**Background**

Welders who lay long, straight, wide beads on plate tire by hand, and the bead wanders. They need a motor-driven carriage that runs on its own portable rail beside the seam, carries a MIG gun and weaves it across the joint. We are a specialist maker of welding aids, sell through dealers who also repair, and expect 200 sets a year.

**Goals**

- Travel at 50 to 1000 mm/min, either way.
- Weave up to 100 mm wide at 20 mm/s with 100 N of drive force and a dwell at each side.
- Reach a seam 250 mm from the rail's centreline. Set the gun's height over 120 mm and tilt it 40 degrees each way.
- Weld 1.3 m on one rail; rails join for longer seams.
- Let the welder push the carriage back by hand, and try a run without the arc.

**Constraints**

- The set includes an air-cooled 250 A gun with a 20 mm nozzle. Its welding current must stay out of the carriage.
- Cable and hose pull with up to 2 kg at the nozzle, down or along the rail. The carriage must neither tip nor stall at any setting.
- Supply: 220 V, 50 or 60 Hz, 80 W in all. Metal housings are earthed.
- Carriage, rail, controls and gun together: 21 kg.
- Spatter, grinding dust, nozzle heat and gloved hands.
- Works cost near €1,200, for a dealer price of about €3,000.
- We machine, cut gears, work sheet metal, weld, paint and assemble. Suppliers offer castings, forgings, mouldings, extrusions, plating, springs and electronics.

The designer's answer:

**1. What the brief asks of the machine**

Three loads matter: 20 N of hose pull along the rail, 100 N of weaving force across it, and 2 kg hanging from the gun at full reach. The last one shapes the layout, because it tries to tip a light carriage off its rail.

**2. Weave the whole arm from the deck**

A swinging gun is the cheapest weave. But an arm of 250 mm, lying along the joint, moves the tip 250 − √(250² − 50²) = 5 mm along the joint at each edge. A straight slide avoids that. At the gun's end, the slide's estimated 3 kg and the hoses' 2 kg would be more than the carriage can carry out there. So the slide lies across the deck, where its weight holds the wheels down, and carries column, arm and gun together.

The bottom cover is ballast as well: 4 mm of steel puts 1.1 kg more on the centreline than 1.5 mm would. The tipping line, from wheel edge to caster, lies some 100 mm from there and the nozzle, at its worst, some 320 mm beyond that line, so the gun can carry 1.1 × 100 / 320 = 0.3 kg more.

**3. A grooved rail and friction drive**

The rail is 1800 × 216 × 4 mm aluminium and weighs 2.3 kg; in steel it would weigh 6.5 kg and take the set past 21 kg. Eighty 50 mm holes take out 1.7 kg (157,000 mm² × 4 mm × 2.70 g/cm³).

- The 75 mm drive wheels carry on the outer lands. Their 7.2 mm rims guide in 8 mm grooves, 0.5 mm clear of the floor. Two lockable casters run in the same grooves.
- A toothed rail would never slip, but it costs more and collects spatter. Friction is enough: an estimated 137 N on the drive wheels × 0.3 = 41 N, against 20 N.
- If the gun catches, the weave force of 100 to 400 N could slide a loose rail, since 19 kg × 9.81 × 0.3 = 56 N. Four 6.6 mm holes therefore let it be fixed.
- A tongue with 0.2 mm play each side lines up the next rail.

**4. Slow travel, and a way to push it back**

A 30 W, 4200 r/min motor needs about 900:1. One 60:1 worm would leave 15:1 for further spur pairs. Two worm stages of 30:1 and 25:1 fit one small box and, with a 25/30 spur pair beside it, give 4200 / 900 × π × 75 = 1100 mm/min.

The motor gives 0.068 N m. At an estimated 25% efficiency that is 15 N m at the axle, where the wheels, even at a friction of 0.45, slip at 137 N × 0.45 × 37.5 mm = 2.3 N m. The wheels are the limit, so they protect the gears.

Worms this slow can't be pushed backwards. A quarter turn of a handle slides the pinion 11.3 mm out of a 10 mm wide gear, and the axle runs free. The teeth are pointed where they meet, so they re-engage wherever the carriage stands.

**5. The weave drive**

A 16 × 5 ball screw needs 100 N × 5 mm / (2π × 0.9) = 0.09 N m. A belt on a 6.4 mm radius pulley would need 0.64 N m. The NEMA 23 stepper gives about 0.35 N m at 1 A, so the driver is set there; this saves power and spares the screw's bearings at the stops. Two 6800 bearings fix the screw at the motor end, and a 698 floats at the other. The block runs on two 12 mm rods and has 107 mm between stops.

**6. Holding the gun where the welder puts it**

The arm is a 30 mm tube with a 4 mm wall. The rack teeth leave 1.75 mm and the keyway 2 mm.

| Hand axis | Load | What holds it |
|---|---|---|
| Swing | 20 N × 365 mm = 7.3 N m, arm swung 15 degrees, gun tilted outward and pushed down | M6 clamp at about 1.35 kN, some 31 N on a 52 mm lever |
| Arm and head, along the arm | 100 N of weave force | wing screw on a bronze key: 625 N × 0.15 × 2 faces = 188 N |
| Roll on the arm | about 6.5 N m | the same key, near 20 MPa on its flank |
| Height, clamp open | about 0.21 N m at the pinion | wave washer 0.4 mm thick, about 0.55 N m at friction 0.15; to be tested; one of 0.3 mm would give only 0.23 N m, and the gun might drop |
| Tilt | 20 N × 85 mm = 1.7 N m | cone-pointed wing screw, about 2 N m |

If the gun catches, the stepper pushes with up to 400 N. The tilt slips at 2 N m / 85 mm = 24 N, the swing, arm square, at 7.3 N m / 149 mm = 49 N and the arm at 188 N, so the settings are lost. A cut-out that stops the weave sooner has to be worked out.

Pins and keyway ends limit swing, arm and head, because these settings decide whether the carriage tips. The bar leans 7 degrees to give the gun its push angle. A slit liner of silicone-bonded glass laminate, 3 mm thick, insulates the nozzle.

**7. Making 200 a year at the price**

A die-casting tool of, say, €50,000 would add €50 to each of 1,000 shells. Sand casting needs only patterns, and asks for draft and for stock on machined faces.

- **Sand-cast A356, then milled:** shell, gearbox, cross sleeve, head bracket and torch holder. The shell's core also forms the wheel arches and the casters' recesses. Star knobs and levers are cast too.
- **6061, milled or turned:** slide plates and block, gearbox lid, clutch handle, column, spacers, swivel, jaw and handwheel.
- **C45, turned:** worms, shafts, gears and drive wheels. The worms are hardened and polished. Their phosphor bronze wheels are hobbed straight across and bed in.
- **Free-cutting steel, turned:** clutch crank, stop peg and caster parts. The caster yokes are steel sheet, laser cut and bent.
- **Steel tube:** arm and bar, milled, ground and chromed.
- **Brass and bronze:** fork, bar rack and arm keys milled or sawn; pinion bushes turned.
- **Sheet and plate, laser cut:** rail, whose grooves are then milled, panel, bottom cover, rating plate, retainer; the rubber gasket likewise.
- **Slide base:** sawn from a standard 20 × 80 profile.
- **Clamp liner and detent spring:** turned from laminate rod; coiled from stainless wire.
- **Bought:** motors, ball screw, bearings, hardened rod stock, gun, supply, driver, switches and a stock enclosure drilled to drawing. Both circuit boards are etched and populated outside.

**8. Wiring**

Mains enters the panel and passes a fuse and the direction toggle to a thyristor speed board. The thyristor is screwed to the shell, which cools it. The bottom cover has no openings, which keeps dust off the board. Earth leads go to a stud in the shell and a toothed ring under the panel. A separate switch leaves the arc off for a dry run. The weave controls sit in their own box, and a coiled lead follows the carriage. The gun's cable arches over the arm.

One mains lead feeds carriage and control box through a bought no-volt switch with a latching stop button; neither is in the model yet. The direction toggle stops the travel and the arc, the weave's toggle only the weave; the button stops all three, since the arc relay drops out too. Nothing restarts when the button is unlatched, only when the switch is pressed on again.

**9. Assembly and service**

1. Build the gearbox on the bench. The worm shaft's upper bearing arrives with the lid.
2. Fit clutch crank, earth, thyristor and speed board in the shell.
3. Hang the gearbox on its dowel and diamond pin, which set the spur centres. Add axle, wheels, cover, casters and panel.
4. Screw down the slide base with its motor-end plates, then add block, screw, rods, end plate and stepper.
5. Add column, sleeve, arm, head, bar, holder and gun.

The gearbox's hanging screws lie under the slide, so the slide comes off first. This makes the half-yearly grease change slow.

**10. Check against the brief**

- **Travel speed:** top met, 1100 mm/min. Steady running at 50 mm/min is to be tested.
- **Weave:** met, 107 mm stroke, so a full 100 mm weave must be centred within 3.5 mm; 25 mm/s at 300 r/min; 100 N with about 400 N available. Dwell control is to be tested.
- **Reach:** met, 287 mm with the weave centred. A head set far in can strike the slide's end plate. A dry run shows it, but a stop that prevents it has to be worked out.
- **Height and tilt:** met, 135 mm and 45 degrees each way, once the gun is turned so that its grip clears the arm.
- **Run on one rail:** met, 1775 mm of groove − 301 mm wheelbase = 1474 mm. End stops are missed, so the carriage can run off. A removable one must close each free end and leave 1300 mm of run; how it holds on a 4 mm rail that lies flat, against a carriage pushed by hand, has to be worked out. The wheels slip there while the arc burns on, so a limit switch must break its relay; its place and leads have to be worked out too.
- **Joining rails:** met, as the rims' 0.4 mm play exceeds the tongue's 0.2 mm, but the weave's control box must be moved along, since its lead reaches over one rail only.
- **Hand return, dry run:** met; the pinion clears its gear by 1.3 mm, and the arc has its own switch.
- **2 kg at the gun:** to be tested. The estimate is tipping at 2.5 kg in the worst setting; with a 1.5 mm bottom cover it would be 2.2 kg, a thin margin. Traction is to be tested too.
- **80 W:** to be tested. The travel motor takes 110 V × 0.4 A = 44 W. The speed board must be tried at 50 and 60 Hz.
- **Insulation and earthing:** to be tested. A 3 mm liner separates nozzle and carriage, but must last at nozzle heat. Phenolic stands only some 120 °C, so it is of silicone-bonded glass. Shell and panel have earth leads; the painted bottom cover is earthed through its screws, whose toothed washers bite through the paint.
- **21 kg:** to be tested. The estimate is 20.1 kg + 0.4 kg for the stop switch = 20.5 kg, without leads and the gun's cable. A steel rail would add 834 cm³ × (7.85 − 2.70) g/cm³ = 4.3 kg and miss the limit. The 20.5 kg leaves 0.5 kg for the leads, the end stops with their switches, the clutch switch and the slide's cover, not for the gun's cable; whether the limit counts that must be asked of the buyer. The set must be weighed and the rail's wear tested.
- **Spatter, dust and gloves:** missed at the slide, whose screw and rods lie bare; it needs a cover that leaves the 100 mm stroke. The box's 10 mm knobs and the small arc switch must be tried in gloves.
- **Cost:** not costed; the parts must be priced against €1,200 before release. Sand castings, friction drive, standard profile and stock enclosure serve it.
- **Other weak spots:** no home switch, so the weave is centred by jogging, and whether that keeps within 3.5 mm is to be tested; opening the clutch doesn't put out the arc. That need is missed: a clutch switch must break the arc relay, and its place by the crank and its leads have to be worked out.

**11. Still able to run off and burn**

The end stops, the limit switch, the clutch switch, the stop switch, the slide's cover, the head's stop and the weave's cut-out aren't in the model that follows; all of them hold up its release. So does the tipping test.

design.py (build123d, millimetres) builds the pieces and their assembly, and ends with product, the parts list, where each made piece names the folder of its shop programs. Its other words: bodies: what moves as one, the first standing still; joins: how the copies of a body hold; joints: a tree, each at 0 in the pose drawn; flexible: thin and springy; stops: copies that meet at the end of a range; loops: pins that close a linkage; couples: gears, screws, belts and cables; followers: pushed along until they touch; springs: their two ends; cables: drawn only; order: each copy with the way it comes from, and how far; show: about six seconds of the product at work; along: threaded on before the wire is fixed; beside: lies by the product; pushed: stays until it is moved on; yearly: how many are made in a year; spec: the ratings, loads, sizes and flows of such a product; turn: leaves its place by turning; drives: what moves each axis; tools: tool points with their payload; unit: two parts of one bought reducer or screw. Part 1 of 5:

FILE: design.py
"""Track welding carriage with a linear weaving slide, a rack arm and a MIG gun.

X runs along the track toward the drive wheels, Y across it toward the gun, Z up.
Outlines are lists of corners (x, y) or (x, y, radius); turned profiles are (radius, z) or (radius, z, corner radius).
"""

from functools import cache
from math import acos, atan, atan2, cos, degrees, hypot, pi, radians, sin, sqrt, tan
from typing import NamedTuple

from build123d import *


X, Y, Z = Vector(1, 0, 0), Vector(0, 1, 0), Vector(0, 0, 1)
PITCH = {2: 0.4, 2.5: 0.45, 3: 0.5, 4: 0.7, 5: 0.8, 6: 1, 8: 1.25, 10: 1, 16: 1}  # M10 and M16 are fine
CLEAR = {2.5: 2.9, 3: 3.4, 4: 4.5, 5: 5.5, 6: 6.6, 8: 9}
DRILL_POINT = 140
LEAD_IN = 0.4
DRAFT, STOCK = 1.5, 1.5  # of the sand castings, whose sleeves and lugs taper from the parting
PRESSURE_ANGLE, WORM_NECK_R = 20, 5.5


class Bore(NamedTuple):
    """A hole from its mouth along way. kind: drill, flat (with a flat floor), tap (depth of thread), ream, or seat (flat floor, bored to size).
    head: diameter and depth of a counterbore. sink: diameter of a 90 degree countersink."""

    at: tuple
    way: Vector
    d: float
    depth: float
    kind: str = "drill"
    through: bool = False
    head: tuple = None
    sink: float = 0

    @property
    def core(self):
        """Diameter and depth of the drilled hole."""
        if self.kind == "tap":
            return round(self.d - PITCH[self.d], 2), self.depth + (0 if self.through else 2 * PITCH[self.d])
        if self.kind == "ream":
            return round(self.d - 0.2, 1), self.depth + (0 if self.through else 0.8)
        return self.d, self.depth

    @property
    def mouth(self):
        return self.sink or (self.d + 2 * LEAD_IN if self.kind in ("ream", "seat") else 0)


class Teeth(NamedTuple):
    """Involute teeth about Z from z = 0 to width, one of them on +X at half the width."""

    module: float
    count: int
    width: float
    shift: float = 0
    helix: float = 0
    backlash: float = 0.1

    @property
    def pitch_r(self):
        return self.module * self.count / 2 / cos(radians(self.helix))

    @property
    def tip_r(self):
        return self.pitch_r + self.module * (1 + self.shift)

    @property
    def lead(self):
        return 2 * pi * self.pitch_r / tan(radians(self.helix))


class Worm(NamedTuple):
    """A single right-hand start about Z, with a groove on +X at z = 0."""

    module: float
    d: float
    length: float
    backlash: float = 0.06

    @property
    def lead(self):
        return pi * self.module

    @property
    def angle(self):
        return degrees(atan(self.module / self.d))

    @property
    def tip_r(self):
        return self.d / 2 + self.module

    @property
    def root_r(self):
        return self.d / 2 - 1.25 * self.module

    @property
    def rim(self):
        """The blank's profile; both ends are chamfered to below the root, so the thread ends blunt."""
        half, cut = self.length / 2, self.tip_r - WORM_NECK_R
        return [(WORM_NECK_R, -half), (self.tip_r, cut - half), (self.tip_r, half - cut), (WORM_NECK_R, half)]

    def gap(self, r):
        return self.lead / 2 + self.backlash + 2 * (r - self.d / 2) * tan(radians(PRESSURE_ANGLE))


def polar(r, angle):
    return r * cos(radians(angle)), r * sin(radians(angle))


def both_sides(half):
    """An outline from its half at y > 0."""
    return half + [(x, -y, *r) for x, y, *r in reversed(half)]


def oblong(x0, x1, y0, y1, r=0):
    return [(x0, y0, r), (x1, y0, r), (x1, y1, r), (x0, y1, r)]


def place(at=(0, 0, 0), z=Z, x=None):
    return Plane(origin=at, z_dir=z, x_dir=x if x is not None else (Y if abs(Vector(z).X) > 0.9 else X)).location


def point(frame, *at):
    return (frame * Pos(*at)).position


def way(frame, along):
    return point(frame, *along) - frame.position


# ---------------------------------------------------------------- track
TRACK_L, TRACK_W, TRACK_T, TRACK_X = 1800, 216, 4, 138
GAUGE, GROOVE_W, GROOVE_DEPTH = 180, 8, 2.5
TRACK_HOLE_D, TRACK_PITCH, TRACK_ROW, TRACK_HOLES_A_ROW = 50, 63, 56, 27
JOINT_W, JOINT_L, JOINT_PLAY = 120, 25, 0.2  # notch and tongue that line up the next rail
TRACK_PINS = [(s * (TRACK_L / 2 - 42), t * 30) for s in (-1, 1) for t in (-1, 1)]  # holes to fix the rail
RUN_Z = TRACK_T - GROOVE_DEPTH
TRACK_OUTLINE = both_sides([
    (-TRACK_L / 2 + JOINT_L, JOINT_W / 2, 3), (-TRACK_L / 2, JOINT_W / 2, 4), (-TRACK_L / 2, TRACK_W / 2, 3),
    (TRACK_L / 2 - JOINT_L, TRACK_W / 2, 3), (TRACK_L / 2 - JOINT_L, JOINT_W / 2 - JOINT_PLAY, 3), (TRACK_L / 2, JOINT_W / 2 - JOINT_PLAY, 4)])
TRACK_HOLES = [((k - (count - 1) / 2) * TRACK_PITCH, y)
               for y, count in ((-TRACK_ROW, TRACK_HOLES_A_ROW), (0, TRACK_HOLES_A_ROW - 1), (TRACK_ROW, TRACK_HOLES_A_ROW)) for k in range(count)]

# ---------------------------------------------------------------- travel drive: 30 x 25 x 30/25 = 900 to 1
WHEEL_D, AXLE_X = 75, 84
AXLE_Z = TRACK_T + WHEEL_D / 2
MOTOR_RPM, MOTOR_D, MOTOR_L, MOTOR_SPIGOT, MOTOR_SHAFT = 4200, 56, 105, 22, 6
FAST_WORM, SLOW_WORM = Worm(1, 14, 18), Worm(1.25, 15, 22)
FAST_WHEEL = Teeth(FAST_WORM.module, 30, 8, helix=FAST_WORM.angle)
SLOW_WHEEL = Teeth(SLOW_WORM.module, 25, 10, helix=SLOW_WORM.angle)
PINION, AXLE_GEAR = Teeth(1.25, 25, 10), Teeth(1.25, 30, 10)
TRAVEL_RATIO = FAST_WHEEL.count * SLOW_WHEEL.count * AXLE_GEAR.count / PINION.count
OUTPUT_Z, WORM_Y, MOTOR_Z = 51.5, -18, 78
OUTPUT_X = AXLE_X - sqrt((PINION.pitch_r + AXLE_GEAR.pitch_r) ** 2 - (OUTPUT_Z - AXLE_Z) ** 2)
WORM_X = OUTPUT_X - SLOW_WHEEL.pitch_r - SLOW_WORM.d / 2
MOTOR_Y = WORM_Y + FAST_WHEEL.pitch_r + FAST_WORM.d / 2
MESH = Vector(OUTPUT_X - AXLE_X, 0, OUTPUT_Z - AXLE_Z).normalized()  # from the axle to the output shaft
B698, B6002, B6800 = (8, 19, 6), (15, 32, 9), (10, 19, 5)
B698_SEAT, B6002_SEAT = B698[1] - 0.01, B6002[1] - 0.01  # M7
B698_RELIEF = (15, B698[2] + 0.5)  # room for the inner ring
KEY_W, KEY_SUNK, KEYWAY_TO = 4, 2.5, 7.8  # DIN 6885 on a 12 mm shaft
SLIDING_KEYWAY_W = KEY_W + 0.05  # D10, in the pinion that slides along its key

# The gearbox hangs under the deck, where its two dowels set the spur pair's centres
# It is packed with 60 g of worm-gear grease, renewed through its lid twice a year; the motor's sealed bearing keeps that in
GEARBOX_X, GEARBOX_Y, GEARBOX_Z = (0, 75), (-47, 30), (23, 96)
ROOM_X, ROOM_Y, ROOM_FLOOR, ROOM_CORNER = (9, 71), (-37, 20), 32, 12
GASKET_T, GASKET_SQUEEZE, LID_T = 0.5, 0.1, 9.6
LID_Z = GEARBOX_Z[1] + GASKET_T - GASKET_SQUEEZE
LID_SCREWS = [(x, y) for x in (GEARBOX_X[0] + 6, GEARBOX_X[1] - 7) for y in (GEARBOX_Y[0] + 6, GEARBOX_Y[1] - 6)]
LID_DOWELS, DOWEL_L, DOWEL_SUNK = [(16, GEARBOX_Y[0] + 5), (16, GEARBOX_Y[1] - 5)], 22, 6.5
# The second is a diamond pin: its lands lie across the line between the two, so it takes up the scatter of their distance
DIAMOND_D, DIAMOND_LAND, DIAMOND_W, DIAMOND_SHANK = 3.98, 1, 3.2, 4.02
DIAMOND_COLLAR, COLLAR_RECESS = (5.5, 1), (6, 0.8)  # its collar lies captive between gearbox and lid
HANGERS = [(x, y) for x in (37, 56) for y in (-38, 10)]
MOTOR_BOLTS = [polar(20, a) for a in (-30, 150)]
BUSH_D, BUSH_L, BUSH_FLANGE = 16, 10, 2
FORK_ROD_X, FORK_ROD_Z, FORK_ROD_D, FORK_ROD_L, FORK_ROD_SUNK = 27, 76, 12, 45, 10
GEARBOX_PLAN, ROOM_PLAN = oblong(*GEARBOX_X, *GEARBOX_Y, 4), oblong(*ROOM_X, *ROOM_Y, ROOM_CORNER)
# No press goes through the balls of the worm shaft's bearings: the lower is pressed onto the shaft on the bench and slides into its H7 seat,
# and the upper is pressed into the lid and slides onto its journal
GEARBOX_BORES = [
    Bore((WORM_X, WORM_Y, ROOM_FLOOR), -Z, B698[1], B698[2], "seat"), Bore((WORM_X, WORM_Y, ROOM_FLOOR), -Z, *B698_RELIEF, "flat"),
    *[Bore((x, y, GEARBOX_Z[1]), -Z, 4, 10, "tap") for x, y in LID_SCREWS],
    *[Bore((x, y, GEARBOX_Z[1]), -Z, 4, DOWEL_SUNK + 0.5, "ream") for x, y in LID_DOWELS],
    Bore((GEARBOX_X[0], MOTOR_Y, MOTOR_Z), X, MOTOR_SPIGOT, 21, "seat", True),
    *[Bore((GEARBOX_X[0], MOTOR_Y + u, MOTOR_Z + v), X, 4, 11, "tap") for u, v in MOTOR_BOLTS],
    Bore((OUTPUT_X, GEARBOX_Y[1], OUTPUT_Z), -Y, BUSH_D, GEARBOX_Y[1] - GEARBOX_Y[0], "ream", True),
    Bore((FORK_ROD_X, GEARBOX_Y[1], FORK_ROD_Z), -Y, FORK_ROD_D - 0.04, 12, "seat", True)]
LID_BORES = [
    Bore((WORM_X, WORM_Y, 0), Z, B698_SEAT, B698[2], "seat"), Bore((WORM_X, WORM_Y, 0), Z, *B698_RELIEF, "flat"),
    *[Bore((x, y, LID_T), -Z, CLEAR[4], LID_T, through=True, head=(8, 4.5)) for x, y in LID_SCREWS],
    *[Bore((x, y, 0), Z, 4, LID_T, "ream", True, head) for (x, y), head in zip(LID_DOWELS, (None, COLLAR_RECESS))],
    *[Bore((x, y, 0), Z, 5, LID_T, "tap", True) for x, y in HANGERS]]
GEARBOX_CAST_PLAN = oblong(GEARBOX_X[0] - 2 * STOCK, GEARBOX_X[1], GEARBOX_Y[0] - 2 * STOCK, GEARBOX_Y[1] + 2 * STOCK, 6)
SPOT_FACE_D = 24
GASKET_HOLES = [(x, y, CLEAR[4]) for x, y in LID_SCREWS + LID_DOWELS[:1]] + [(*LID_DOWELS[1], COLLAR_RECESS[0])]

# Hardened, polished worms and their bronze wheels
# The wheels are hobbed straight across and bed their own throats when they are run in
FAST_HUB, FAST_PIN_Z = -25.5, -21
MOTOR_WORM_PROFILE = [(0, FAST_HUB), (7.1, FAST_HUB), (7.5, FAST_HUB + 0.4), (7.5, -14), (WORM_NECK_R, -14), *FAST_WORM.rim,
                      (0, FAST_WORM.length / 2)]
MOTOR_WORM_BORE = Bore((0, 0, FAST_HUB), Z, MOTOR_SHAFT, 10.5, "ream")
MOTOR_WORM_PIN = Bore((7.5, 0, FAST_PIN_Z), -X, 2, 15, "ream", True, sink=2)
WHEEL_SEAT_Z, WORM_TOP, WORM_FOOT = MOTOR_Z - FAST_WHEEL.width / 2 - OUTPUT_Z, LID_Z - OUTPUT_Z, ROOM_FLOOR - OUTPUT_Z
TOP_JOURNAL_R = B698[0] / 2 - 0.01
WORM_SHAFT_PROFILE = [
    (0, WORM_FOOT - 5.5), (3.6, WORM_FOOT - 5.5), (4, WORM_FOOT - 5.1), (4, WORM_FOOT), (WORM_NECK_R, WORM_FOOT), *SLOW_WORM.rim,
    (WORM_NECK_R, WHEEL_SEAT_Z), (4.98, WHEEL_SEAT_Z), (4.98, WORM_TOP - 0.5), (4.68, WORM_TOP - 0.2), (TOP_JOURNAL_R, WORM_TOP - 0.2),
    (TOP_JOURNAL_R, WORM_TOP + 5.1), (3.6, WORM_TOP + 5.5), (0, WORM_TOP + 5.5)]
HUB_L = 10


def gear_profile(teeth, bore, hub):
    end = teeth.width + HUB_L
    return [(bore / 2, LEAD_IN), (bore / 2 + LEAD_IN, 0), (teeth.tip_r, 0), (teeth.tip_r, teeth.width), (hub / 2, teeth.width),
            (hub / 2, end - 0.5), (hub / 2 - 0.5, end), (bore / 2 + LEAD_IN, end), (bore / 2, end - LEAD_IN)]


def cross_pin(z, across, d):
    """A reamed hole for a grooved pin, along Y through a round of that diameter."""
    return Bore((0, across / 2, z), -Y, d, across, "ream", True, sink=d)


FAST_WHEEL_PROFILE, FAST_WHEEL_PIN = gear_profile(FAST_WHEEL, 10, 18), cross_pin(FAST_WHEEL.width + HUB_L / 2, 18, 3)
SLOW_WHEEL_PROFILE, SLOW_WHEEL_PIN = gear_profile(SLOW_WHEEL, 12, 20), cross_pin(SLOW_WHEEL.width + HUB_L / 2, 20, 4)
AXLE_GEAR_PROFILE, AXLE_GEAR_PIN = gear_profile(AXLE_GEAR, 17, 26), cross_pin(AXLE_GEAR.width + HUB_L / 2, 26, 4)
WORM_SHAFT_PIN = cross_pin(WHEEL_SEAT_Z + FAST_WHEEL_PIN.at[2], 10, 3)

# Clutch: the handle's crank shifts a fork, which slides the pinion out of the axle gear
CLUTCH_X, CLUTCH_Y, CLUTCH_TURN, CRANK_R, HANDLE_HEADING = 11, 47, 90, 8, -127
SHIFT = 2 * CRANK_R * sin(radians(CLUTCH_TURN / 2))
POINT_ANGLE, POINT_L = 60, 3.7  # the teeth that meet as the clutch goes in end in a ridge, and nudge the carriage into line
CLIP_GROOVE, CLIP_T = 10, 1.2  # DIN 6799
SHIFT_SPARE = 0.5  # between the pinion and its clips
CLIP_Y = [GEARBOX_Y[0] - BUSH_FLANGE - CLIP_T - 0.1, GEARBOX_Y[1] + BUSH_FLANGE + 0.1]
SPUR_Y, PINION_L, COLLAR_R, FORK_GROOVE, FORK_GROOVE_R = CLIP_Y[1] + CLIP_T + SHIFT_SPARE, 24, 13.5, (14, 20), 10
CLIP_Y.append(round(SPUR_Y + PINION_L + SHIFT + SHIFT_SPARE, 1))
OUTPUT_ENDS = (CLIP_Y[0] - 2, CLIP_Y[2] + CLIP_T + 2)
OUTPUT_PROFILE = [(0, OUTPUT_ENDS[0]), (5.5, OUTPUT_ENDS[0]), (5.98, OUTPUT_ENDS[0] + 0.5),
                  *[p for y in CLIP_Y for p in ((5.98, y - 0.03), (CLIP_GROOVE / 2, y - 0.03),
                                                (CLIP_GROOVE / 2, y + CLIP_T + 0.02), (5.98, y + CLIP_T + 0.02))],
                  (5.98, OUTPUT_ENDS[1] - 0.5), (5.5, OUTPUT_ENDS[1]), (0, OUTPUT_ENDS[1])]
OUTPUT_PIN = cross_pin(WORM_Y - SLOW_WHEEL.width / 2 + SLOW_WHEEL_PIN.at[2], 12, 4)
FEATHER_L, FEATHER_SEAT_W = 28, KEY_W - 0.02
FEATHER_Y = SPUR_Y + (PINION_L + SHIFT) / 2
PINION_PROFILE = [(6, LEAD_IN), (6 + LEAD_IN, 0), (PINION.tip_r, 0), (PINION.tip_r, PINION.width),
                  (COLLAR_R, PINION.width), (COLLAR_R, FORK_GROOVE[0]),
                  (FORK_GROOVE_R, FORK_GROOVE[0]), (FORK_GROOVE_R, FORK_GROOVE[1]), (COLLAR_R, FORK_GROOVE[1]), (COLLAR_R, PINION_L - 0.5),
                  (COLLAR_R - 0.5, PINION_L), (6 + LEAD_IN, PINION_L), (6, PINION_L - LEAD_IN)]
# The fork is drawn about its rod, with its y up and its z toward the gearbox.
FORK_T, PRONG_T, FORK_ARM = 19, FORK_GROOVE[1] - FORK_GROOVE[0] - 0.2, (-30, 2, 12)
FORK_Y = SPUR_Y + FORK_GROOVE[1] - 0.1
FORK_REACH = (OUTPUT_X - FORK_ROD_X, OUTPUT_Z - FORK_ROD_Z)
FORK_HUB = [(FORK_ARM[0], FORK_ARM[1], 1), (-9, FORK_ARM[1], 5.5), (-9, -9, 5), (9, -9, 5), (9, FORK_ARM[2], 5), (FORK_ARM[0], FORK_ARM[2], 1)]
FORK_OUTLINE = [*FORK_HUB[:2], (-9, -9, 5), (FORK_REACH[0] - 17, -12, 6), (FORK_REACH[0] - 17, FORK_REACH[1] - 4, 2),
                (FORK_REACH[0] - 10.2, FORK_REACH[1] - 4, 2), (FORK_REACH[0] - 10.2, FORK_REACH[1] + 10.2, 10.2),
                (FORK_REACH[0] + 10.2, FORK_REACH[1] + 10.2, 10.2),
                (FORK_REACH[0] + 10.2, FORK_REACH[1] - 4, 2), (FORK_REACH[0] + 17, FORK_REACH[1] - 4, 2),
                (FORK_REACH[0] + 17, FORK_REACH[1] + 18, 16),
                (9, FORK_REACH[1] + 18, 5.5), *FORK_HUB[4:]]
FORK_BORE = Bore((0, 0, FORK_T), -Z, FORK_ROD_D + 0.05, FORK_T, "ream", True)
CRANK_PIN_D, CRANK_PIN_L, CRANK_PIN_UP, CRANK_ANGLE = 5, 18, 3.7, 180 + CLUTCH_TURN / 2
CRANK_PIN = polar(CRANK_R, CRANK_ANGLE)
FORK_SLOT_Z, FORK_SLOT_W, FORK_SLOT_END, FORK_SLOT_DEPTH = FORK_Y - CLUTCH_Y - CRANK_PIN[1], CRANK_PIN_D + 0.1, -19, 6
FORK_LEAD_IN = 1
FORK_SLOT = oblong(FORK_ARM[0] - 5, FORK_SLOT_END, FORK_SLOT_Z - FORK_SLOT_W / 2, FORK_SLOT_Z + FORK_SLOT_W / 2, FORK_SLOT_W / 2)
CRANK_Z, CRANK_T, CRANK_DISC_R, CRANK_TOP = 92, 6, 13, 141
# The pin's upper end swings beside a step in the shell's boss, and meets it at both ends of the handle's turn.
STEP_X, STEP_DEPTH, STEP_W = CLUTCH_X + CRANK_PIN[0] + CRANK_PIN_D / 2, 4.5, 16
DETENT_R, DETENT_BALL, DIMPLE_D, DETENT_DEPTH = 9.5, 4, 3, 15
DETENT_Z = CRANK_Z + CRANK_T + sqrt(DETENT_BALL ** 2 - DIMPLE_D ** 2) / 2
SPRING_WIRE, SPRING_D, SPRING_SEAT = 0.6, DETENT_BALL - 0.2, 1.55
CRANK_PROFILE = [(0, 0), (CRANK_DISC_R - 0.5, 0), (CRANK_DISC_R, 0.5), (CRANK_DISC_R, CRANK_T), (4.98, CRANK_T),
                 (4.98, CRANK_TOP - CRANK_Z - 0.5), (4.48, CRANK_TOP - CRANK_Z), (0, CRANK_TOP - CRANK_Z)]
DIMPLES = [polar(DETENT_R, a) for a in (90, 90 + CLUTCH_TURN)]
HANDLE_Z, HANDLE_H, HANDLE_HUB_R, HANDLE_REACH, HANDLE_W, HANDLE_PIN_Z, HANDLE_EDGE = 123.1, 23, 9, 47, 9, 10, 0.8
CRANK_BORES = [Bore((*CRANK_PIN, 0), Z, CRANK_PIN_D - 0.02, CRANK_T, "ream", True),
               *[Bore((x, y, CRANK_T), -Z, DIMPLE_D, 1.5) for x, y in DIMPLES],
               Bore((*polar(5, HANDLE_HEADING + 90), HANDLE_Z + HANDLE_PIN_Z - CRANK_Z),
                    Vector(*polar(-1, HANDLE_HEADING + 90)), 3, 10, "ream", True, sink=3)]
HANDLE_OUTLINE = both_sides([(-HANDLE_HUB_R, HANDLE_HUB_R, HANDLE_HUB_R), (4, HANDLE_HUB_R, HANDLE_HUB_R),
                             (12, HANDLE_W / 2, 8), (HANDLE_REACH, HANDLE_W / 2, 1)])
HANDLE_BORES = [Bore((0, 0, 0), Z, 10, 18.5, "ream"), cross_pin(HANDLE_PIN_Z, 2 * HANDLE_HUB_R, 3)]

# Axle and drive wheels; the treads run on the track's outer lands, and the rims guide in its grooves
AXLE_SHOULDER, WELL_Y, WHEEL_HUB_Y, AXLE_END, WHEEL_KEY_L, WHEEL_KEY_Y = 73, 82, 100.5, 114, 12, 91
AXLE_HALF = [(8.48, AXLE_SHOULDER - 0.4), (8.1, AXLE_SHOULDER), (7.505, AXLE_SHOULDER), (7.505, WELL_Y - 0.9),
             (7.1, WELL_Y - 0.5), (5.98, WELL_Y - 0.5),
             (5.98, WHEEL_HUB_Y - 1.4), (5.6, WHEEL_HUB_Y - 1), (4, WHEEL_HUB_Y - 1), (4, AXLE_END - 0.8), (3.2, AXLE_END), (0, AXLE_END)]
AXLE_PROFILE = [(r, -z) for r, z in reversed(AXLE_HALF)] + AXLE_HALF
AXLE_PIN = cross_pin(SPUR_Y + AXLE_GEAR_PIN.at[2], 17, 4)
RIM_Z, RIM_W, TREAD_R, WHEEL_FACE, WHEEL_HUB = GAUGE / 2 - WELL_Y, GROOVE_W - 0.8, WHEEL_D / 2, 23, WHEEL_HUB_Y - WELL_Y
RIM_R = TREAD_R + GROOVE_DEPTH - 0.5
WHEEL_PROFILE = [(6, LEAD_IN), (6 + LEAD_IN, 0), (10, 0), (10, RIM_Z - RIM_W / 2),
                 (RIM_R - 0.5, RIM_Z - RIM_W / 2), (RIM_R, RIM_Z - RIM_W / 2 + 0.5),
                 (RIM_R, RIM_Z + RIM_W / 2 - 0.5), (RIM_R - 0.5, RIM_Z + RIM_W / 2),
                 (TREAD_R, RIM_Z + RIM_W / 2), (TREAD_R, WHEEL_FACE - 1),
                 (TREAD_R - 1, WHEEL_FACE), (28, WHEEL_FACE), (25, WHEEL_HUB), (6 + LEAD_IN, WHEEL_HUB), (6, WHEEL_HUB - LEAD_IN)]

# ---------------------------------------------------------------- casters
CASTER_X, TRAIL, ROLLER_D, ROLLER_PIN_D = -197, 20, 36, 6
ROLLER_Z = RUN_Z + ROLLER_D / 2
YOKE_T, YOKE_W, YOKE_BEND, CROWN_Z, CROWN_HALF = 2, 16, 2, 37.5, 10
YOKE_EAR = 8
YOKE_LEG = [(CROWN_HALF, -YOKE_BEND), (CROWN_HALF, -9, 6), (-TRAIL + 2, ROLLER_Z - CROWN_Z - YOKE_EAR - 1, YOKE_EAR),
            (-TRAIL - YOKE_EAR - 4, ROLLER_Z - CROWN_Z - 3, YOKE_EAR - 1),
            (-TRAIL - 3, ROLLER_Z - CROWN_Z + YOKE_EAR + 1, YOKE_EAR), (-CROWN_HALF, -5, 3), (-CROWN_HALF, -YOKE_BEND)]
YOKE_BORES = [Bore((0, 0, YOKE_T), -Z, 6.2, YOKE_T, through=True),
              Bore((-TRAIL, -YOKE_W / 2 - YOKE_T, ROLLER_Z - CROWN_Z), Y, ROLLER_PIN_D, YOKE_W + 2 * YOKE_T, "ream", True, sink=ROLLER_PIN_D)]
ROLLER_SHOULDER = ROLLER_D / 2 - GROOVE_DEPTH - 0.5  # the square-sided rib above it can't climb the groove's wall
ROLLER_HALF = [(ROLLER_D / 2, RIM_W / 2, 0.6), (ROLLER_SHOULDER, RIM_W / 2), (ROLLER_SHOULDER, 5.5, 1.5), (7, 5.5), (7, YOKE_W / 2 - 0.3),
               (ROLLER_PIN_D / 2 + LEAD_IN, YOKE_W / 2 - 0.3), (ROLLER_PIN_D / 2, YOKE_W / 2 - 0.3 - LEAD_IN)]
ROLLER_PROFILE = [(r, -z, *c) for r, z, *c in reversed(ROLLER_HALF)] + ROLLER_HALF
ROLLER_GRIP = YOKE_W + 2 * YOKE_T + 0.2
ROLLER_PIN_PROFILE = [(0, -3.5), (5, -3.5), (6, -2.5), (6, 0), (2.97, 0), (2.97, ROLLER_GRIP),
                      (2, ROLLER_GRIP), (2, ROLLER_GRIP + 0.75), (2.97, ROLLER_GRIP + 0.75),
                      (2.97, ROLLER_GRIP + 2), (2.57, ROLLER_GRIP + 2.4), (0, ROLLER_GRIP + 2.4)]
# The stem turns in a pressed-in socket, and the lock screw's tip holds it by its groove
STEM_COLLAR = 2
SOCKET_Z, SOCKET_H, SOCKET_R, SOCKET_SHANK, SOCKET_L, STEM_D = CROWN_Z + YOKE_T + STEM_COLLAR, 15.5, 10, 14, 30, 8
LOCK_Z, LOCK_GROOVE_R = 10.5, 3.2
SOCKET_PROFILE = [(STEM_D / 2, LEAD_IN), (STEM_D / 2 + LEAD_IN, 0), (SOCKET_R - 0.8, 0), (SOCKET_R, 0.8),
                  (SOCKET_R, SOCKET_H), (SOCKET_SHANK / 2 + 0.02, SOCKET_H),
                  (SOCKET_SHANK / 2 + 0.02, SOCKET_L - 1), (SOCKET_SHANK / 2 - 0.4, SOCKET_L), (STEM_D / 2, SOCKET_L)]
SOCKET_LOCK = Bore((-SOCKET_R, 0, LOCK_Z), X, 4, SOCKET_R - STEM_D / 2 + 1, "tap", True)
STEM_PROFILE = [(0, -11.8), (2.4, -11.8), (3, -11.2), (3, -STEM_COLLAR), (7.5, -STEM_COLLAR), (7.5, 0), (3.97, 0),
                (3.97, LOCK_Z - 2.1), (LOCK_GROOVE_R, LOCK_Z - 2.1), (LOCK_GROOVE_R, LOCK_Z + 2.1),
                (3.97, LOCK_Z + 2.1), (3.97, SOCKET_L - 1.5), (3.47, SOCKET_L - 1), (0, SOCKET_L - 1)]

# ---------------------------------------------------------------- shell and what it carries
SHELL_Z, LEDGE_Z, SHOULDER_Z, CEILING_Z, TRAY_Z, DECK_Z, PANEL_Z = 20, 80, 109, 115, 119, 122, 123.5
HULL_HALF, SKIRT_HALF, INNER_HALF, UPPER_HALF, WELL_WALL_Y, SHELL_DRAFT = 104.5, 108, 99.5, 88, 76, 1.1
SEAT_Z, CLUTCH_BOSS_Z = SOCKET_Z + SOCKET_H, (CRANK_Z + CRANK_T + 0.1, HANDLE_Z - 0.1)
SEAT_SUNK, SEAT_D, SEAT_SPOTS = 6, 2 * SOCKET_R + 0.5, [(CASTER_X - k, s * GAUGE / 2) for s in (-1, 1) for k in (0, 2.5)]  # open to the front
SPRING_L = CLUTCH_BOSS_Z[0] + DETENT_DEPTH - DETENT_Z - SPRING_SEAT
HULL_PLAN = both_sides([(-178, 76, 4), (-208, 76, 4), (-208, HULL_HALF, 14), (137, HULL_HALF, 12)])
HULL_SIDE = [(-270, 0), (-270, LEDGE_Z), (8, LEDGE_Z, 60), (56, 98, 30), (110, 98, 15), (140, 45), (140, 0)]
# The upper walls rise from the ledge in a cove, and sweep on into the front grip
UPPER_FOOT, UPPER_DRAFT, GRIP_TOP, COVE_R = 70, 4, 127, 3.5
UPPER_PLAN, COVE_PLAN = both_sides([(-255.5, 60, 16), (-165, 96.5, 60), (118, 96.5, 8)]), oblong(-203, 108, 79, 99.5, 9.5)
UPPER_SIDE = [(-260, SHOULDER_Z), (-260, GRIP_TOP), (-230, GRIP_TOP, 30), (-175, SHOULDER_Z, 20), (130, SHOULDER_Z), (130, UPPER_FOOT),
              (-202, UPPER_FOOT), (-205, 77), (-233, SHOULDER_Z, 12)]
GRIP_OPENING, GRIP_RECESS, RECESS_DEPTH = both_sides([(-226, 52, 8), (-174.5, 76.5, 3)]), oblong(-246.5, -235.5, -46, 46, 4), 0.8
FRAME_PLAN, DECK_PLAN = oblong(-167, -49, -93, 93, 5), oblong(-56, 112, -91.5, 91.5, 6)
TRAY_PLAN = oblong(-43, 24, -83, 83, 3)
CLUTCH_PAD = [(-27, 57, 3), (-25, 27, 3), (22, 21, 6), (22, 62, 3)]
REAR_GRIP = [(185, 52, 14), (108, 75), (108, 60), (164, 42, 8)]
REAR_GRIP_SIDE = oblong(100, 190, 77, 94)
SKIRT_SIDE = [(-157, 0), (-156, 47, 2), (-78, 47, 2), (-77, 73, 6.5), (-62, 73, 6.5), (-61, 47, 2),
              (15, 47, 2), (16, 69, 6.5), (31, 69, 6.5), (33, 0)]
BROW_SIDE = [(44, 76), (44, 84), (111, 87, 14), (134, 45, 20), (134, 0), (100, 0), (100, 60)]
ARCH_R = RIM_R + 1.5
ARCH_SIDE = [(AXLE_X - ARCH_R - 8, 0), (AXLE_X - ARCH_R + 3, AXLE_Z + ARCH_R, ARCH_R - 2),
             (AXLE_X + ARCH_R, AXLE_Z + ARCH_R, ARCH_R - 2), (AXLE_X + ARCH_R + 2, 0)]
# The rooms inside
WELL_SIDE = [(38, 0), (38, 85.5, 4), (56, 92.5, 10), (106, 92.5, 10), (129, 50, 10), (129, 0)]
WELL_BLOCK = [(33, -5), (33, 89, 8), (55, 97, 8), (140, 97), (140, -5)]
LOWER_ROOM = [(-152.5, 0), (-152.5, 22, 6), (-172, 62, 6), (-171, 75.5), (10, 75.5), (36, 85), (36, 75.5), (116, 75.5), (132, 48, 6), (132, 0)]
UPPER_ROOM = [(-170, 70), (-168, 104, 3), (-162, 107, 3), (-162, CEILING_Z, 3), (107, CEILING_Z, 3), (107, 106, 3), (111.5, 103, 3), (112.5, 70)]
NOSE_CUT = [(-215, 0), (-157, 0), (-157, 22), (-180, 69), (-215, 69)]
HORN_CUT = [(-215, 0), (-157, 0), (-157, 22), (-166.3, 41), (-198, 41, 3), (-198, SEAT_Z - SEAT_SUNK), (-215, SEAT_Z - SEAT_SUNK)]
PANEL_WINDOW = oblong(-152, -64, -78, 78, 8)
PANEL_X, PANEL_L, PANEL_W, PANEL_T = -108, 110, 180, 1.5
PANEL_TOP = PANEL_Z + PANEL_T
PANEL_SCREWS = [(PANEL_X + s * 49, t * 85) for s in (-1, 1) for t in (-1, 1)]
PANEL_OUTLINE = oblong(PANEL_X - PANEL_L / 2, PANEL_X + PANEL_L / 2, -PANEL_W / 2, PANEL_W / 2, 4)
# x, y and the hole of each fitting
REVERSER, ARC_SWITCH, SPEED_POT = (-127, 55, 12), (-91, 51, 6), (-113, 0, 10)
FUSE, TRIGGER_SOCKET, MAINS_SOCKET = (-90, -35, 12), (-93, -63, 12), (-133, -60, 24)
PANEL_HOLES = [(x, y, d + 0.3) for x, y, d in (REVERSER, ARC_SWITCH, SPEED_POT, FUSE, TRIGGER_SOCKET, MAINS_SOCKET)]
PANEL_HOLES += [(x, y, CLEAR[4]) for x, y in PANEL_SCREWS]
DIAL_TICKS = [(17, 24 if k % 2 == 0 else 21, 150 - 15 * k) for k in range(21)]  # from and to radius, angle
TICK_W, TICK_DEPTH = 0.2, 0.3
PLATE_X, PLATE_Y, PLATE_L, PLATE_W, PLATE_T = -4, -41, 50, 76, 0.5
PLATE_OUTLINE = oblong(-PLATE_L / 2, PLATE_L / 2, -PLATE_W / 2, PLATE_W / 2, 2)
PLATE_SCREWS = [(s * (PLATE_L / 2 - 4), t * (PLATE_W / 2 - 4)) for s in (-1, 1) for t in (-1, 1)]
COVER_T, COVER_WASHER_T = 4, 0.5  # it is ballast, and without openings it keeps spatter and grinding dust from the speed board
COVER_SCREWS = [(x, s * y) for x, y in ((-140, 94), (8, 94), (126, 60)) for s in (-1, 1)]
COVER_RIB = oblong(-4.5, 16, -4.5, 4.5, 4.5)  # from each screw into the wall, and slim enough to freeze with it
COVER_OUTLINE = both_sides([(-156, 102, 4), (32, 102, 4), (32, WELL_Y - 1, 4), (135, WELL_Y - 1, 4)])
BOARD_T = 1.6
SPEED_BOARD_X, SPEED_BOARD_Z, SPEED_BOARD_L, SPEED_BOARD_W, SPEED_BOARD_PITCH, STANDOFF_L = -88, 71, 110, 60, 66, 20
SPEED_BOARD_HOLES = [(s * SPEED_BOARD_PITCH / 2, 0) for s in (-1, 1)]
VH, XH, VH_HOLE = 3.96, 2.5, 1.7
# x, y, ways and pitch of its JST headers
SPEED_PLUGS = {"J1": (-24, 22, 5, VH), "J2": (38, 22, 3, VH), "J3": (46, -20, 3, XH), "J4": (16, 22, 5, VH), "J5": (-47, -14, 2, XH)}
SPEED_PINS = [(x + (k - ways // 2) * VH, y) for x, y, ways, pitch in SPEED_PLUGS.values() if pitch == VH for k in range(0, ways, 2)]  # every other way
SIDE_SCREW_Y = -103
EARTH_X, EARTH_Y, EARTH_Z = -35, -60, 105
THYRISTOR_X, THYRISTOR_Y, THYRISTOR_PAD = -22, -38, oblong(-14, 5, -6, 6, 3)  # the shell is its heat sink when the motor stalls

# ---------------------------------------------------------------- weaving slide
SLIDE_X, SLIDE_W, BASE_H, BASE_Y, SCREW_Z, ROD_HALF, ROD_D = 67, 80, 20, (-129, 115), 163, 27, 12
BASE_CELLS, BASE_PORT_D = [-30, -10, 10, 30], 4.2  # a 20 x 80 profile with 6 mm slots
BASE_SCREWS = [(x, t * 55) for x in BASE_CELLS[1:3] for t in (-1, 1)]  # their 3 mm key passes between the ball screw and the rods
BASE_SCREW_SUNK = 6.5
FOOT_SCREWS = BASE_CELLS[::3]  # up through the base into the bearing plate
PLATE_H, END_T, MOTOR_PLATE_T, MOTOR_PLATE_H, BEARING_PLATE_Y, BEARING_PLATE_T = 59, 12, 11, 69.5, -99, 12
AXIS_H, ROD_SUNK = SCREW_Z - DECK_Z, 4
BLOCK_Y, BLOCK_L, BLOCK_H, BUSHING_D, BUSHING_L = 21, 80, 40, 21, 30
BALL_SCREW_D, BALL_SCREW_LEAD, NUT_D, NUT_L, NUT_FLANGE = 16, 5, 28, 32, 10
NUT_SCREWS = [polar(19, 45 + 90 * k) for k in range(4)]
STEPPER_W, STEPPER_L, STEPPER_PILOT, STEPPER_EAR = 57, 56, 38.1, 5
STEPPER_TIES = [polar(22, 45 + 90 * k) for k in range(4)]
STEPPER_SCREWS = [(s * 47.14 / 2, t * 47.14 / 2) for s in (-1, 1) for t in (-1, 1)]  # NEMA 23
RETAINER_T, RETAINER_D, RETAINER_BORE = 1.5, 36, 16.5
RETAINER_SCREWS = [polar(14, a) for a in (45, 135, 225, 315)]
COLLAR_L, COUPLING_D, COUPLING_L = 2, 25, 28
SPACER_SUNK = 2.5  # the spacers sit in both plates, and so line the stepper up with the screw
SPACER_L, SPACER_R = BEARING_PLATE_Y - BASE_Y[0] + 2 * SPACER_SUNK, ROD_D / 2 - 0.015
ROD_Y = (BEARING_PLATE_Y + BEARING_PLATE_T - ROD_SUNK, BASE_Y[1] + ROD_SUNK)
ROD_L = ROD_Y[1] - ROD_Y[0]
COLUMN_SCREWS = [polar(29, 45 + 90 * k) for k in range(4)]
COLUMN_PILOT = 30


def slot_corners(along, face, turn):
    """One T-slot of the slide base, its mouth at along on a face that far from the middle."""
    half = [(-3.1, 0, 0.4), (-3.1, 1.8, 0.4), (-5.5, 1.8, 0.4), (-5.5, 3, 0.4), (-2.6, 6, 0.4)]
    c, s = polar(1, turn)
    return [((along + u) * c - (v - face) * s, (along + u) * s + (v - face) * c, r) for u, v, r in half + [(-u, v, r) for u, v, r in reversed(half)]]


BASE_SECTION = [p for turn, cells, face, end in ((0, BASE_CELLS, BASE_H / 2, SLIDE_W / 2), (90, [0], SLIDE_W / 2, BASE_H / 2),
                                                 (180, BASE_CELLS, BASE_H / 2, SLIDE_W / 2), (270, [0], SLIDE_W / 2, BASE_H / 2))
                for p in [*(q for cell in cells for q in slot_corners(cell, face, turn)),
                          (*polar(hypot(end, face), turn - degrees(atan2(face, end))), 1.5)]]
BASE_VOIDS = [[(x + u, v, 0.5) for u, v in ((-2.8, -8.2), (2.8, -8.2), (2.8, -6.2), (6, -3), (6, 3), (2.8, 6.2),
                                            (2.8, 8.2), (-2.8, 8.2), (-2.8, 6.2), (-6, 3), (-6, -3), (-2.8, -6.2))]
              for x in (-20, 0, 20)]
BASE_L = BASE_Y[1] - BASE_Y[0]
# The base and the rods are drawn along Z, from the far end toward the motor; the plates and the block about the screw's axis.
BASE_BORES = [*[Bore((x, 0, z), w, 5, 14, "tap") for x in BASE_CELLS for z, w in ((0, Z), (BASE_L, -Z))],
              *[Bore((x, BASE_H / 2, BASE_Y[1] - y), -Y, CLEAR[5], BASE_H, through=True, head=(10, BASE_SCREW_SUNK)) for x, y in BASE_SCREWS],
              *[Bore((x, -BASE_H / 2, BASE_Y[1] - BEARING_PLATE_Y - BEARING_PLATE_T / 2), Y, CLEAR[5], BASE_H, through=True,
                     head=(10, BASE_SCREW_SUNK)) for x in FOOT_SCREWS]]
ROD_PROFILE = [(0, 0), (ROD_D / 2 - 0.5, 0), (ROD_D / 2, 0.5), (ROD_D / 2, ROD_L - 0.5), (ROD_D / 2 - 0.5, ROD_L), (0, ROD_L)]
ROD_BORES = [Bore((0, 0, 0), Z, 5, 14, "tap"), Bore((0, 0, ROD_L), -Z, 5, 14, "tap")]
END_OUTLINE = oblong(-SLIDE_W / 2, SLIDE_W / 2, -AXIS_H, PLATE_H - AXIS_H, 3)
MOTOR_PLATE_OUTLINE = oblong(-SLIDE_W / 2, SLIDE_W / 2, -AXIS_H, MOTOR_PLATE_H - AXIS_H, 3)
BEARING_PLATE_OUTLINE = oblong(-SLIDE_W / 2, SLIDE_W / 2, BASE_H - AXIS_H, PLATE_H - AXIS_H, 3)
BLOCK_OUTLINE = oblong(-SLIDE_W / 2, SLIDE_W / 2, -BLOCK_H / 2, BLOCK_H / 2)
CAP_HEAD = (9.5, 5)
END_BORES = [Bore((0, 0, END_T), -Z, B698[1], B698[2] + 1, "seat"),  # H7: the screw's far bearing floats in it
             *[Bore((s * ROD_HALF, 0, END_T), -Z, ROD_D, ROD_SUNK, "seat") for s in (-1, 1)],
             *[Bore((s * ROD_HALF, 0, 0), Z, CLEAR[5], END_T, through=True, head=CAP_HEAD) for s in (-1, 1)],
             *[Bore((x, BASE_H / 2 - AXIS_H, 0), Z, CLEAR[5], END_T, through=True, head=CAP_HEAD) for x in BASE_CELLS]]
BEARING_PLATE_BORES = [Bore((0, 0, BEARING_PLATE_T), -Z, B6800[1], 2 * B6800[2], "seat"),
                       Bore((0, 0, BEARING_PLATE_T), -Z, RETAINER_BORE, BEARING_PLATE_T, through=True),
                       *[Bore((x, y, BEARING_PLATE_T), -Z, 3, 8, "tap") for x, y in RETAINER_SCREWS],
                       *[Bore((s * ROD_HALF, 0, 0), Z, ROD_D, ROD_SUNK, "seat") for s in (-1, 1)],
                       *[Bore((s * ROD_HALF, 0, BEARING_PLATE_T), -Z, ROD_D, SPACER_SUNK, "seat") for s in (-1, 1)],
                       *[Bore((s * ROD_HALF, 0, 0), Z, CLEAR[5], BEARING_PLATE_T, through=True) for s in (-1, 1)],
                       *[Bore((x, BASE_H - AXIS_H, BEARING_PLATE_T / 2), Y, 5, 13, "tap") for x in FOOT_SCREWS]]
MOTOR_PLATE_BORES = [Bore((0, 0, MOTOR_PLATE_T), -Z, STEPPER_PILOT + 0.1, MOTOR_PLATE_T, "seat", True),
                     *[Bore((s * ROD_HALF, 0, 0), Z, ROD_D, SPACER_SUNK, "seat") for s in (-1, 1)],
                     *[Bore((x, y, MOTOR_PLATE_T), -Z, 4, MOTOR_PLATE_T, "tap", True) for x, y in STEPPER_SCREWS],
                     *[Bore((x, y, MOTOR_PLATE_T), -Z, CLEAR[5], MOTOR_PLATE_T, through=True, head=(CAP_HEAD[0], CAP_HEAD[1] + 0.5))
                       for x, y in [(s * ROD_HALF, 0) for s in (-1, 1)] + [(x, BASE_H / 2 - AXIS_H) for x in BASE_CELLS]]]
BLOCK_BORES = [Bore((0, 0, 0), Z, NUT_D + 0.1, BLOCK_L, "seat", True),
               *[Bore((s * ROD_HALF, 0, 0), Z, BUSHING_D - 0.03, BLOCK_L, "seat", True) for s in (-1, 1)],
               *[Bore((x, y, 0), Z, 5, 12, "tap") for x, y in NUT_SCREWS],
               Bore((0, BLOCK_H / 2, BLOCK_L / 2), -Y, COLUMN_PILOT, 2.5, "seat"),
               *[Bore((x, BLOCK_H / 2, BLOCK_L / 2 + z), -Y, 5, 8.5, "tap") for x, z in COLUMN_SCREWS],
               *[Bore((s * 34, BLOCK_H / 2, BLOCK_L / 2 + t * 33), -Y, 4, 6, "tap") for s in (-1, 1) for t in (-1, 1)],  # spare
               *[Bore((-SLIDE_W / 2, -14, BLOCK_L / 2 + z), X, 3, 5, "tap") for z in (-5, 5)]]  # for a sensor flag
SPACER_PROFILE = [(CLEAR[5] / 2, 0), (SPACER_R - 0.4, 0), (SPACER_R, 0.4), (SPACER_R, SPACER_L - 0.4),
                  (SPACER_R - 0.4, SPACER_L), (CLEAR[5] / 2, SPACER_L)]

# ---------------------------------------------------------------- column and arm
COLUMN_Z, FLANGE_R, FLANGE_T, FOOT_R, FOOT_H, POST_D, COLUMN_H, COLUMN_BORE = SCREW_Z + BLOCK_H / 2, 36, 8, 22, 44, 36, 111, 25
COLUMN_PROFILE = [(COLUMN_BORE / 2, -2), (COLUMN_PILOT / 2 - 0.43, -2), (COLUMN_PILOT / 2 - 0.03, -1.6), (COLUMN_PILOT / 2 - 0.03, 0),
                  (FLANGE_R, 0), (FLANGE_R, FLANGE_T, 1.5), (FOOT_R, FLANGE_T, 1.5),
                  (FOOT_R, FOOT_H), (POST_D / 2 - 0.03, FOOT_H), (POST_D / 2 - 0.03, COLUMN_H - 1), (POST_D / 2 - 1.03, COLUMN_H),
                  (COLUMN_BORE / 2 + 1, COLUMN_H), (COLUMN_BORE / 2, COLUMN_H - 1)]
# A pin in the post runs in a recess under the cross sleeve, and keeps the gun from swinging out beyond the drive axle
SWING_RANGE, SWING_PIN_D, SWING_PIN_L, SWING_SLOT_W = (-15, 135), 4, 8, 5
SWING_SLOT_R = COLUMN_BORE / 2 + SWING_PIN_L - SWING_PIN_D / 2
SWING_PIN = Bore((0, POST_D / 2, FOOT_H + SWING_SLOT_W / 2), -Y, SWING_PIN_D, (POST_D - COLUMN_BORE) / 2 + 1, "ream", True, sink=SWING_PIN_D)
COLUMN_BORES = [*[Bore((x, y, FLANGE_T), -Z, CLEAR[5], FLANGE_T, through=True) for x, y in COLUMN_SCREWS], SWING_PIN]
ARM_D, ARM_WALL, ARM_L, ARM_X, ARM_Z, ARM_END_Y = 30, 4, 600, 117, 248, -214
ARM_R, RACK_SLANT = ARM_D / 2 - 0.03, 40
HAND_PINION = Teeth(1, 12, 14, shift=0.3)
RACK_PITCH, RACK_BACKLASH = pi * HAND_PINION.module, 0.1
PINION_OFF = HAND_PINION.pitch_r + HAND_PINION.shift * HAND_PINION.module  # from a rack's pitch line
ARM_PITCH_R = ARM_D / 2 - HAND_PINION.module
ARM_GAPS, ARM_FIRST_GAP = 186, 9
# A bronze key in each sleeve takes the gun's roll. The wing screw holds it by a notch and presses it on the keyway's floor
ARM_KEY_L, ARM_KEY_H, KEY_NOTCH_W, KEY_NOTCH_DEPTH, DOG_D = 20, 5, 6, 2, 5.5

KEYWAY_W, KEYWAY_FLOOR, KEYWAYS = 6, 13, [(190, 345), (358, 503)]
ARM_KEY_R, SLEEVE_KEYWAY_TO = KEYWAY_W / 2 - 0.025, KEYWAY_FLOOR + ARM_KEY_H + 0.3
ARM_KEY_OUTLINE = oblong(-ARM_KEY_L / 2, ARM_KEY_L / 2, -ARM_KEY_R, ARM_KEY_R, ARM_KEY_R)
KEYWAY_TURN = 180 - RACK_SLANT
ARM_PROFILE = [(ARM_D / 2 - ARM_WALL, 0.5), (ARM_D / 2 - ARM_WALL + 0.5, 0), (ARM_R - 1, 0), (ARM_R, 1), (ARM_R, ARM_L - 1), (ARM_R - 1, ARM_L),
               (ARM_D / 2 - ARM_WALL + 0.5, ARM_L), (ARM_D / 2 - ARM_WALL, ARM_L - 0.5)]
SLEEVE_R, PAD_R, BOSS_R, BOSS_TOP, BOSS_END, PINION_ROOM = 21, 30, 12.5, 22, -15, 8
KNOB_AXIS = Vector(sin(radians(RACK_SLANT)), 0, cos(radians(RACK_SLANT)))
RACK_FACE = Vector(-cos(radians(RACK_SLANT)), 0, sin(radians(RACK_SLANT)))
ARM_PINION_AT = RACK_FACE * (ARM_PITCH_R + PINION_OFF)
CROSS_HALF, CROSS_R, CROSS_H, LUG_HALF, LUG_R, SLIT_W = 41, 23, 54, 13, 9.5, 2
CROSS_ARM = Vector(ARM_X - SLIDE_X, 0, ARM_Z - COLUMN_Z - FOOT_H)
CROSS_LUG, CROSS_WING_Y = (-28.5, 26), -30
HEAD_Y, HEAD_LEAN, HEAD_HALF, HEAD_WING_Y = 292, 7, 29, -18  # the lean gives the gun its push angle
BAR_X, BAR_D, BAR_WALL, BAR_Z, BAR_SLEEVE_R, BAR_SLEEVE_Z = -60, 25, 4.5, (-105, 112), 18.5, (-34, 24)
HEAD_LUG, HEAD_PINION_Z = (-23.5, -14), -10
BAR_RACK_W, BAR_RACK_R, BAR_RACK_Z, BAR_GAPS = 8, (11, 17), (-66, 111), 52
BAR_PITCH_R = BAR_RACK_R[1] - HAND_PINION.module
BAR_FIRST_GAP = 17
BAR_RACK_L = BAR_RACK_Z[1] - BAR_RACK_Z[0]
# The teeth run to the rack's top, so a pin sunk in a tooth gap holds that end, and a screw the other
RACK_SCREW_Z, RACK_PIN_Z, RACK_PIN_D, RACK_PIN_L = 5, BAR_FIRST_GAP + 45 * RACK_PITCH, 2, 6
# Behind the bar, a screw's head runs down a channel in the sleeve and stops on its floor
STOP_Z, STOP_FLAT_R, STOP_FLAT_D, CHANNEL_D, CHANNEL_DEPTH = 106, 12, 7, 8, 37
HEAD_PINION_AT = Vector(BAR_X - BAR_PITCH_R - PINION_OFF, 0, HEAD_PINION_Z)
PEG_Z, PEG_R, PEG_SHANK = -58, 4.5, 23.7  # it is screwed through both walls of the bar
SWIVEL_Z, SWIVEL_R, SWIVEL_FACE, SPIGOT_D, SPIGOT_END, TILT_LOCK_Z = -97, 19, 28, 24, 54, 45
# The tilt screw's cone bears on the groove's 45 degree flank, and so also draws the holder against the swivel's face
TILT_GROOVE_R, TILT_GROOVE_Z, CONE_TIP_R, CONE_TIP_D = 9, TILT_LOCK_Z - 4, 9.5, 2
TILT_FLANK = [(r, TILT_LOCK_Z + CONE_TIP_D / 2 + r - CONE_TIP_R) for r in (TILT_GROOVE_R, SPIGOT_D / 2 - 0.03)]
TILT, TILT_PIN_R, TILT_PIN_D = 45, 14.5, 3  # a pin in a curved recess ends the tilt
TILT_SLOT_R, TILT_SLOT_W, TILT_SLOT_DEPTH = 14, 5, 4
SCALE_R, SCALE_ANGLES, TICK_ANGLE, TICK_L = SWIVEL_R - 1, range(-TILT, TILT + 1, 15), 60, 5
NOZZLE_Z, NOZZLE_D, CLAMP_H, CLAMP_HALF, CLAMP_GAP, CLAMP_BACK, LINER_D = 109, 20, 32, 41, 3, 92, 26
CLAMP_BOLT_Y, JAW_T, JAW_PEAK, LINER_END = (-31, 28), 14, 18.5, CLAMP_H / 2 + 1.7
LEAN = Rot(0, HEAD_LEAN, 0)


def pinion_bores(at, axis):
    """The room for a hand pinion, and the thread for its bush."""
    top = tuple(at + axis * BOSS_TOP)
    return [Bore(top, -axis, 16 - PITCH[16], BOSS_TOP + PINION_ROOM), Bore(top, -axis, 16, 15, "tap")]


def arm_bores(at, half, wing_y):
    return [Bore(tuple(at + Y * half), -Y, ARM_D, 2 * half, "seat", True), *pinion_bores(at + ARM_PINION_AT, KNOB_AXIS),
            Bore(tuple(at + Vector(PAD_R + 1, wing_y, 0)), -X, 8, PAD_R - ARM_D / 2 + 3, "tap", True)]


def lug_bore(at, along):
    """The clamp bolt passes free through both lugs."""
    return Bore(tuple(at - along * LUG_HALF), along, CLEAR[6], 2 * LUG_HALF, through=True)


CROSS_BORES = [Bore((0, 0, CROSS_H), -Z, POST_D, CROSS_H, "seat", True), *arm_bores(CROSS_ARM, CROSS_HALF, CROSS_WING_Y),
               lug_bore(Vector(CROSS_LUG[0], 0, CROSS_LUG[1]), -Y)]
# The head bracket is drawn with its bar upright, so the arm's features lean the other way in it.
HEAD_ARM_BORES = [b._replace(at=tuple(point(LEAN.inverse(), *b.at)), way=way(LEAN.inverse(), b.way))
                  for b in arm_bores(Vector(), HEAD_HALF, HEAD_WING_Y)]
HEAD_BORES = [Bore((BAR_X, 0, BAR_SLEEVE_Z[1]), -Z, BAR_D, BAR_SLEEVE_Z[1] - BAR_SLEEVE_Z[0], "seat", True), *HEAD_ARM_BORES,
              Bore((BAR_X + BAR_D / 2, 0, BAR_SLEEVE_Z[1]), -Z, CHANNEL_D, CHANNEL_DEPTH, "flat"),
              *pinion_bores(HEAD_PINION_AT, Y), lug_bore(Vector(BAR_X, *HEAD_LUG), X)]
# Neither lever can make a full turn, so each bolt is turned home into its lever, and a toothed washer then keeps it still
LUG_STEP, LUG_WASHER_T = HEAD_LUG[0] + 8, 0.7  # the milled faces end where a spanner still clears
RACK_WAY_W, RACK_WAY_TO = BAR_RACK_W + 0.1, BAR_RACK_R[1] + 0.3
BUSH_HEX, BUSH_HEX_H, BUSH_THREAD_L = 19, 5, 13
# A wave washer under each knob draws the pinion against its shim, so the gun stays up when a clamp is opened
WAVE_T, WAVE_FREE, WAVE_GAP, PINION_SHIM_T = 0.4, 1, 0.7, 0.5  # pressed from its free height into the gap, it gives 280 N
KNOB_Z, KNOB_PIN_Z, KNOB_BORE_L = BOSS_TOP + BUSH_HEX_H + WAVE_GAP, 12, 20
PINION_SHAFT_END = KNOB_Z + KNOB_BORE_L - 1
# A hand pinion is drawn from the middle of its teeth.
PINION_SHAFT_PROFILE = [(0, -HAND_PINION.width / 2), (HAND_PINION.tip_r, -HAND_PINION.width / 2),
                        (HAND_PINION.tip_r, HAND_PINION.width / 2), (4.98, HAND_PINION.width / 2),
                        (4.98, PINION_SHAFT_END - 0.5), (4.48, PINION_SHAFT_END), (0, PINION_SHAFT_END)]
PINION_SHAFT_PIN = cross_pin(KNOB_Z + KNOB_PIN_Z, 10, 3)
BUSH_NOSE = HAND_PINION.width / 2 + PINION_SHIM_T - BOSS_TOP
PINION_BUSH_PROFILE = [(5, BUSH_NOSE + LEAD_IN), (5 + LEAD_IN, BUSH_NOSE), (7.2, BUSH_NOSE),
                       (7.2, -BUSH_THREAD_L), (8, -BUSH_THREAD_L + 0.8), (8, -2), (7.2, -2), (7.2, 0),
                       (11, 0), (11, BUSH_HEX_H - 0.9), (BUSH_HEX / 2 - 0.1, BUSH_HEX_H), (5 + LEAD_IN, BUSH_HEX_H), (5, BUSH_HEX_H - LEAD_IN)]
KNOB_STEM_R, KNOB_STEM_L, STAR_R, STAR_H, STAR_LOBES = 9, 28, 28, 16, 6
STAR_OUTLINE = [(*polar(r, 360 * k / STAR_LOBES + turn), corner) for k in range(STAR_LOBES)
                for r, turn, corner in ((STAR_R + 1, -17, 5), (STAR_R + 1, 17, 5), (STAR_R - 4, 30, 4))]
KNOB_BORES = [Bore((0, 0, 0), Z, 10, KNOB_BORE_L, "ream"), cross_pin(KNOB_PIN_Z, 2 * KNOB_STEM_R + 1.5, 3)]
HANDWHEEL_PROFILE = [(0, 0), (KNOB_STEM_R - 0.5, 0), (KNOB_STEM_R, 0.5), (KNOB_STEM_R, 24, 3), (20, 24, 2), (20, 35, 2), (0, 35)]
LEVER_HUB_R, LEVER_HUB_L, LEVER_REACH, LEVER_BALL_R = 7.5, 24, 52, 9
LEVER_HANDLE_Z = LEVER_HUB_L - LEVER_HUB_R - 1
LEVER_BORE = Bore((0, 0, 0), Z, 6, 12, "tap")
BAR_L, BAR_R = BAR_Z[1] - BAR_Z[0], BAR_D / 2 - 0.03
BAR_PROFILE = [(BAR_D / 2 - BAR_WALL, 0), (BAR_R - 0.8, 0), (BAR_R, 0.8), (BAR_R, BAR_L - 1.5), (BAR_R - 1.5, BAR_L), (BAR_D / 2 - BAR_WALL, BAR_L)]
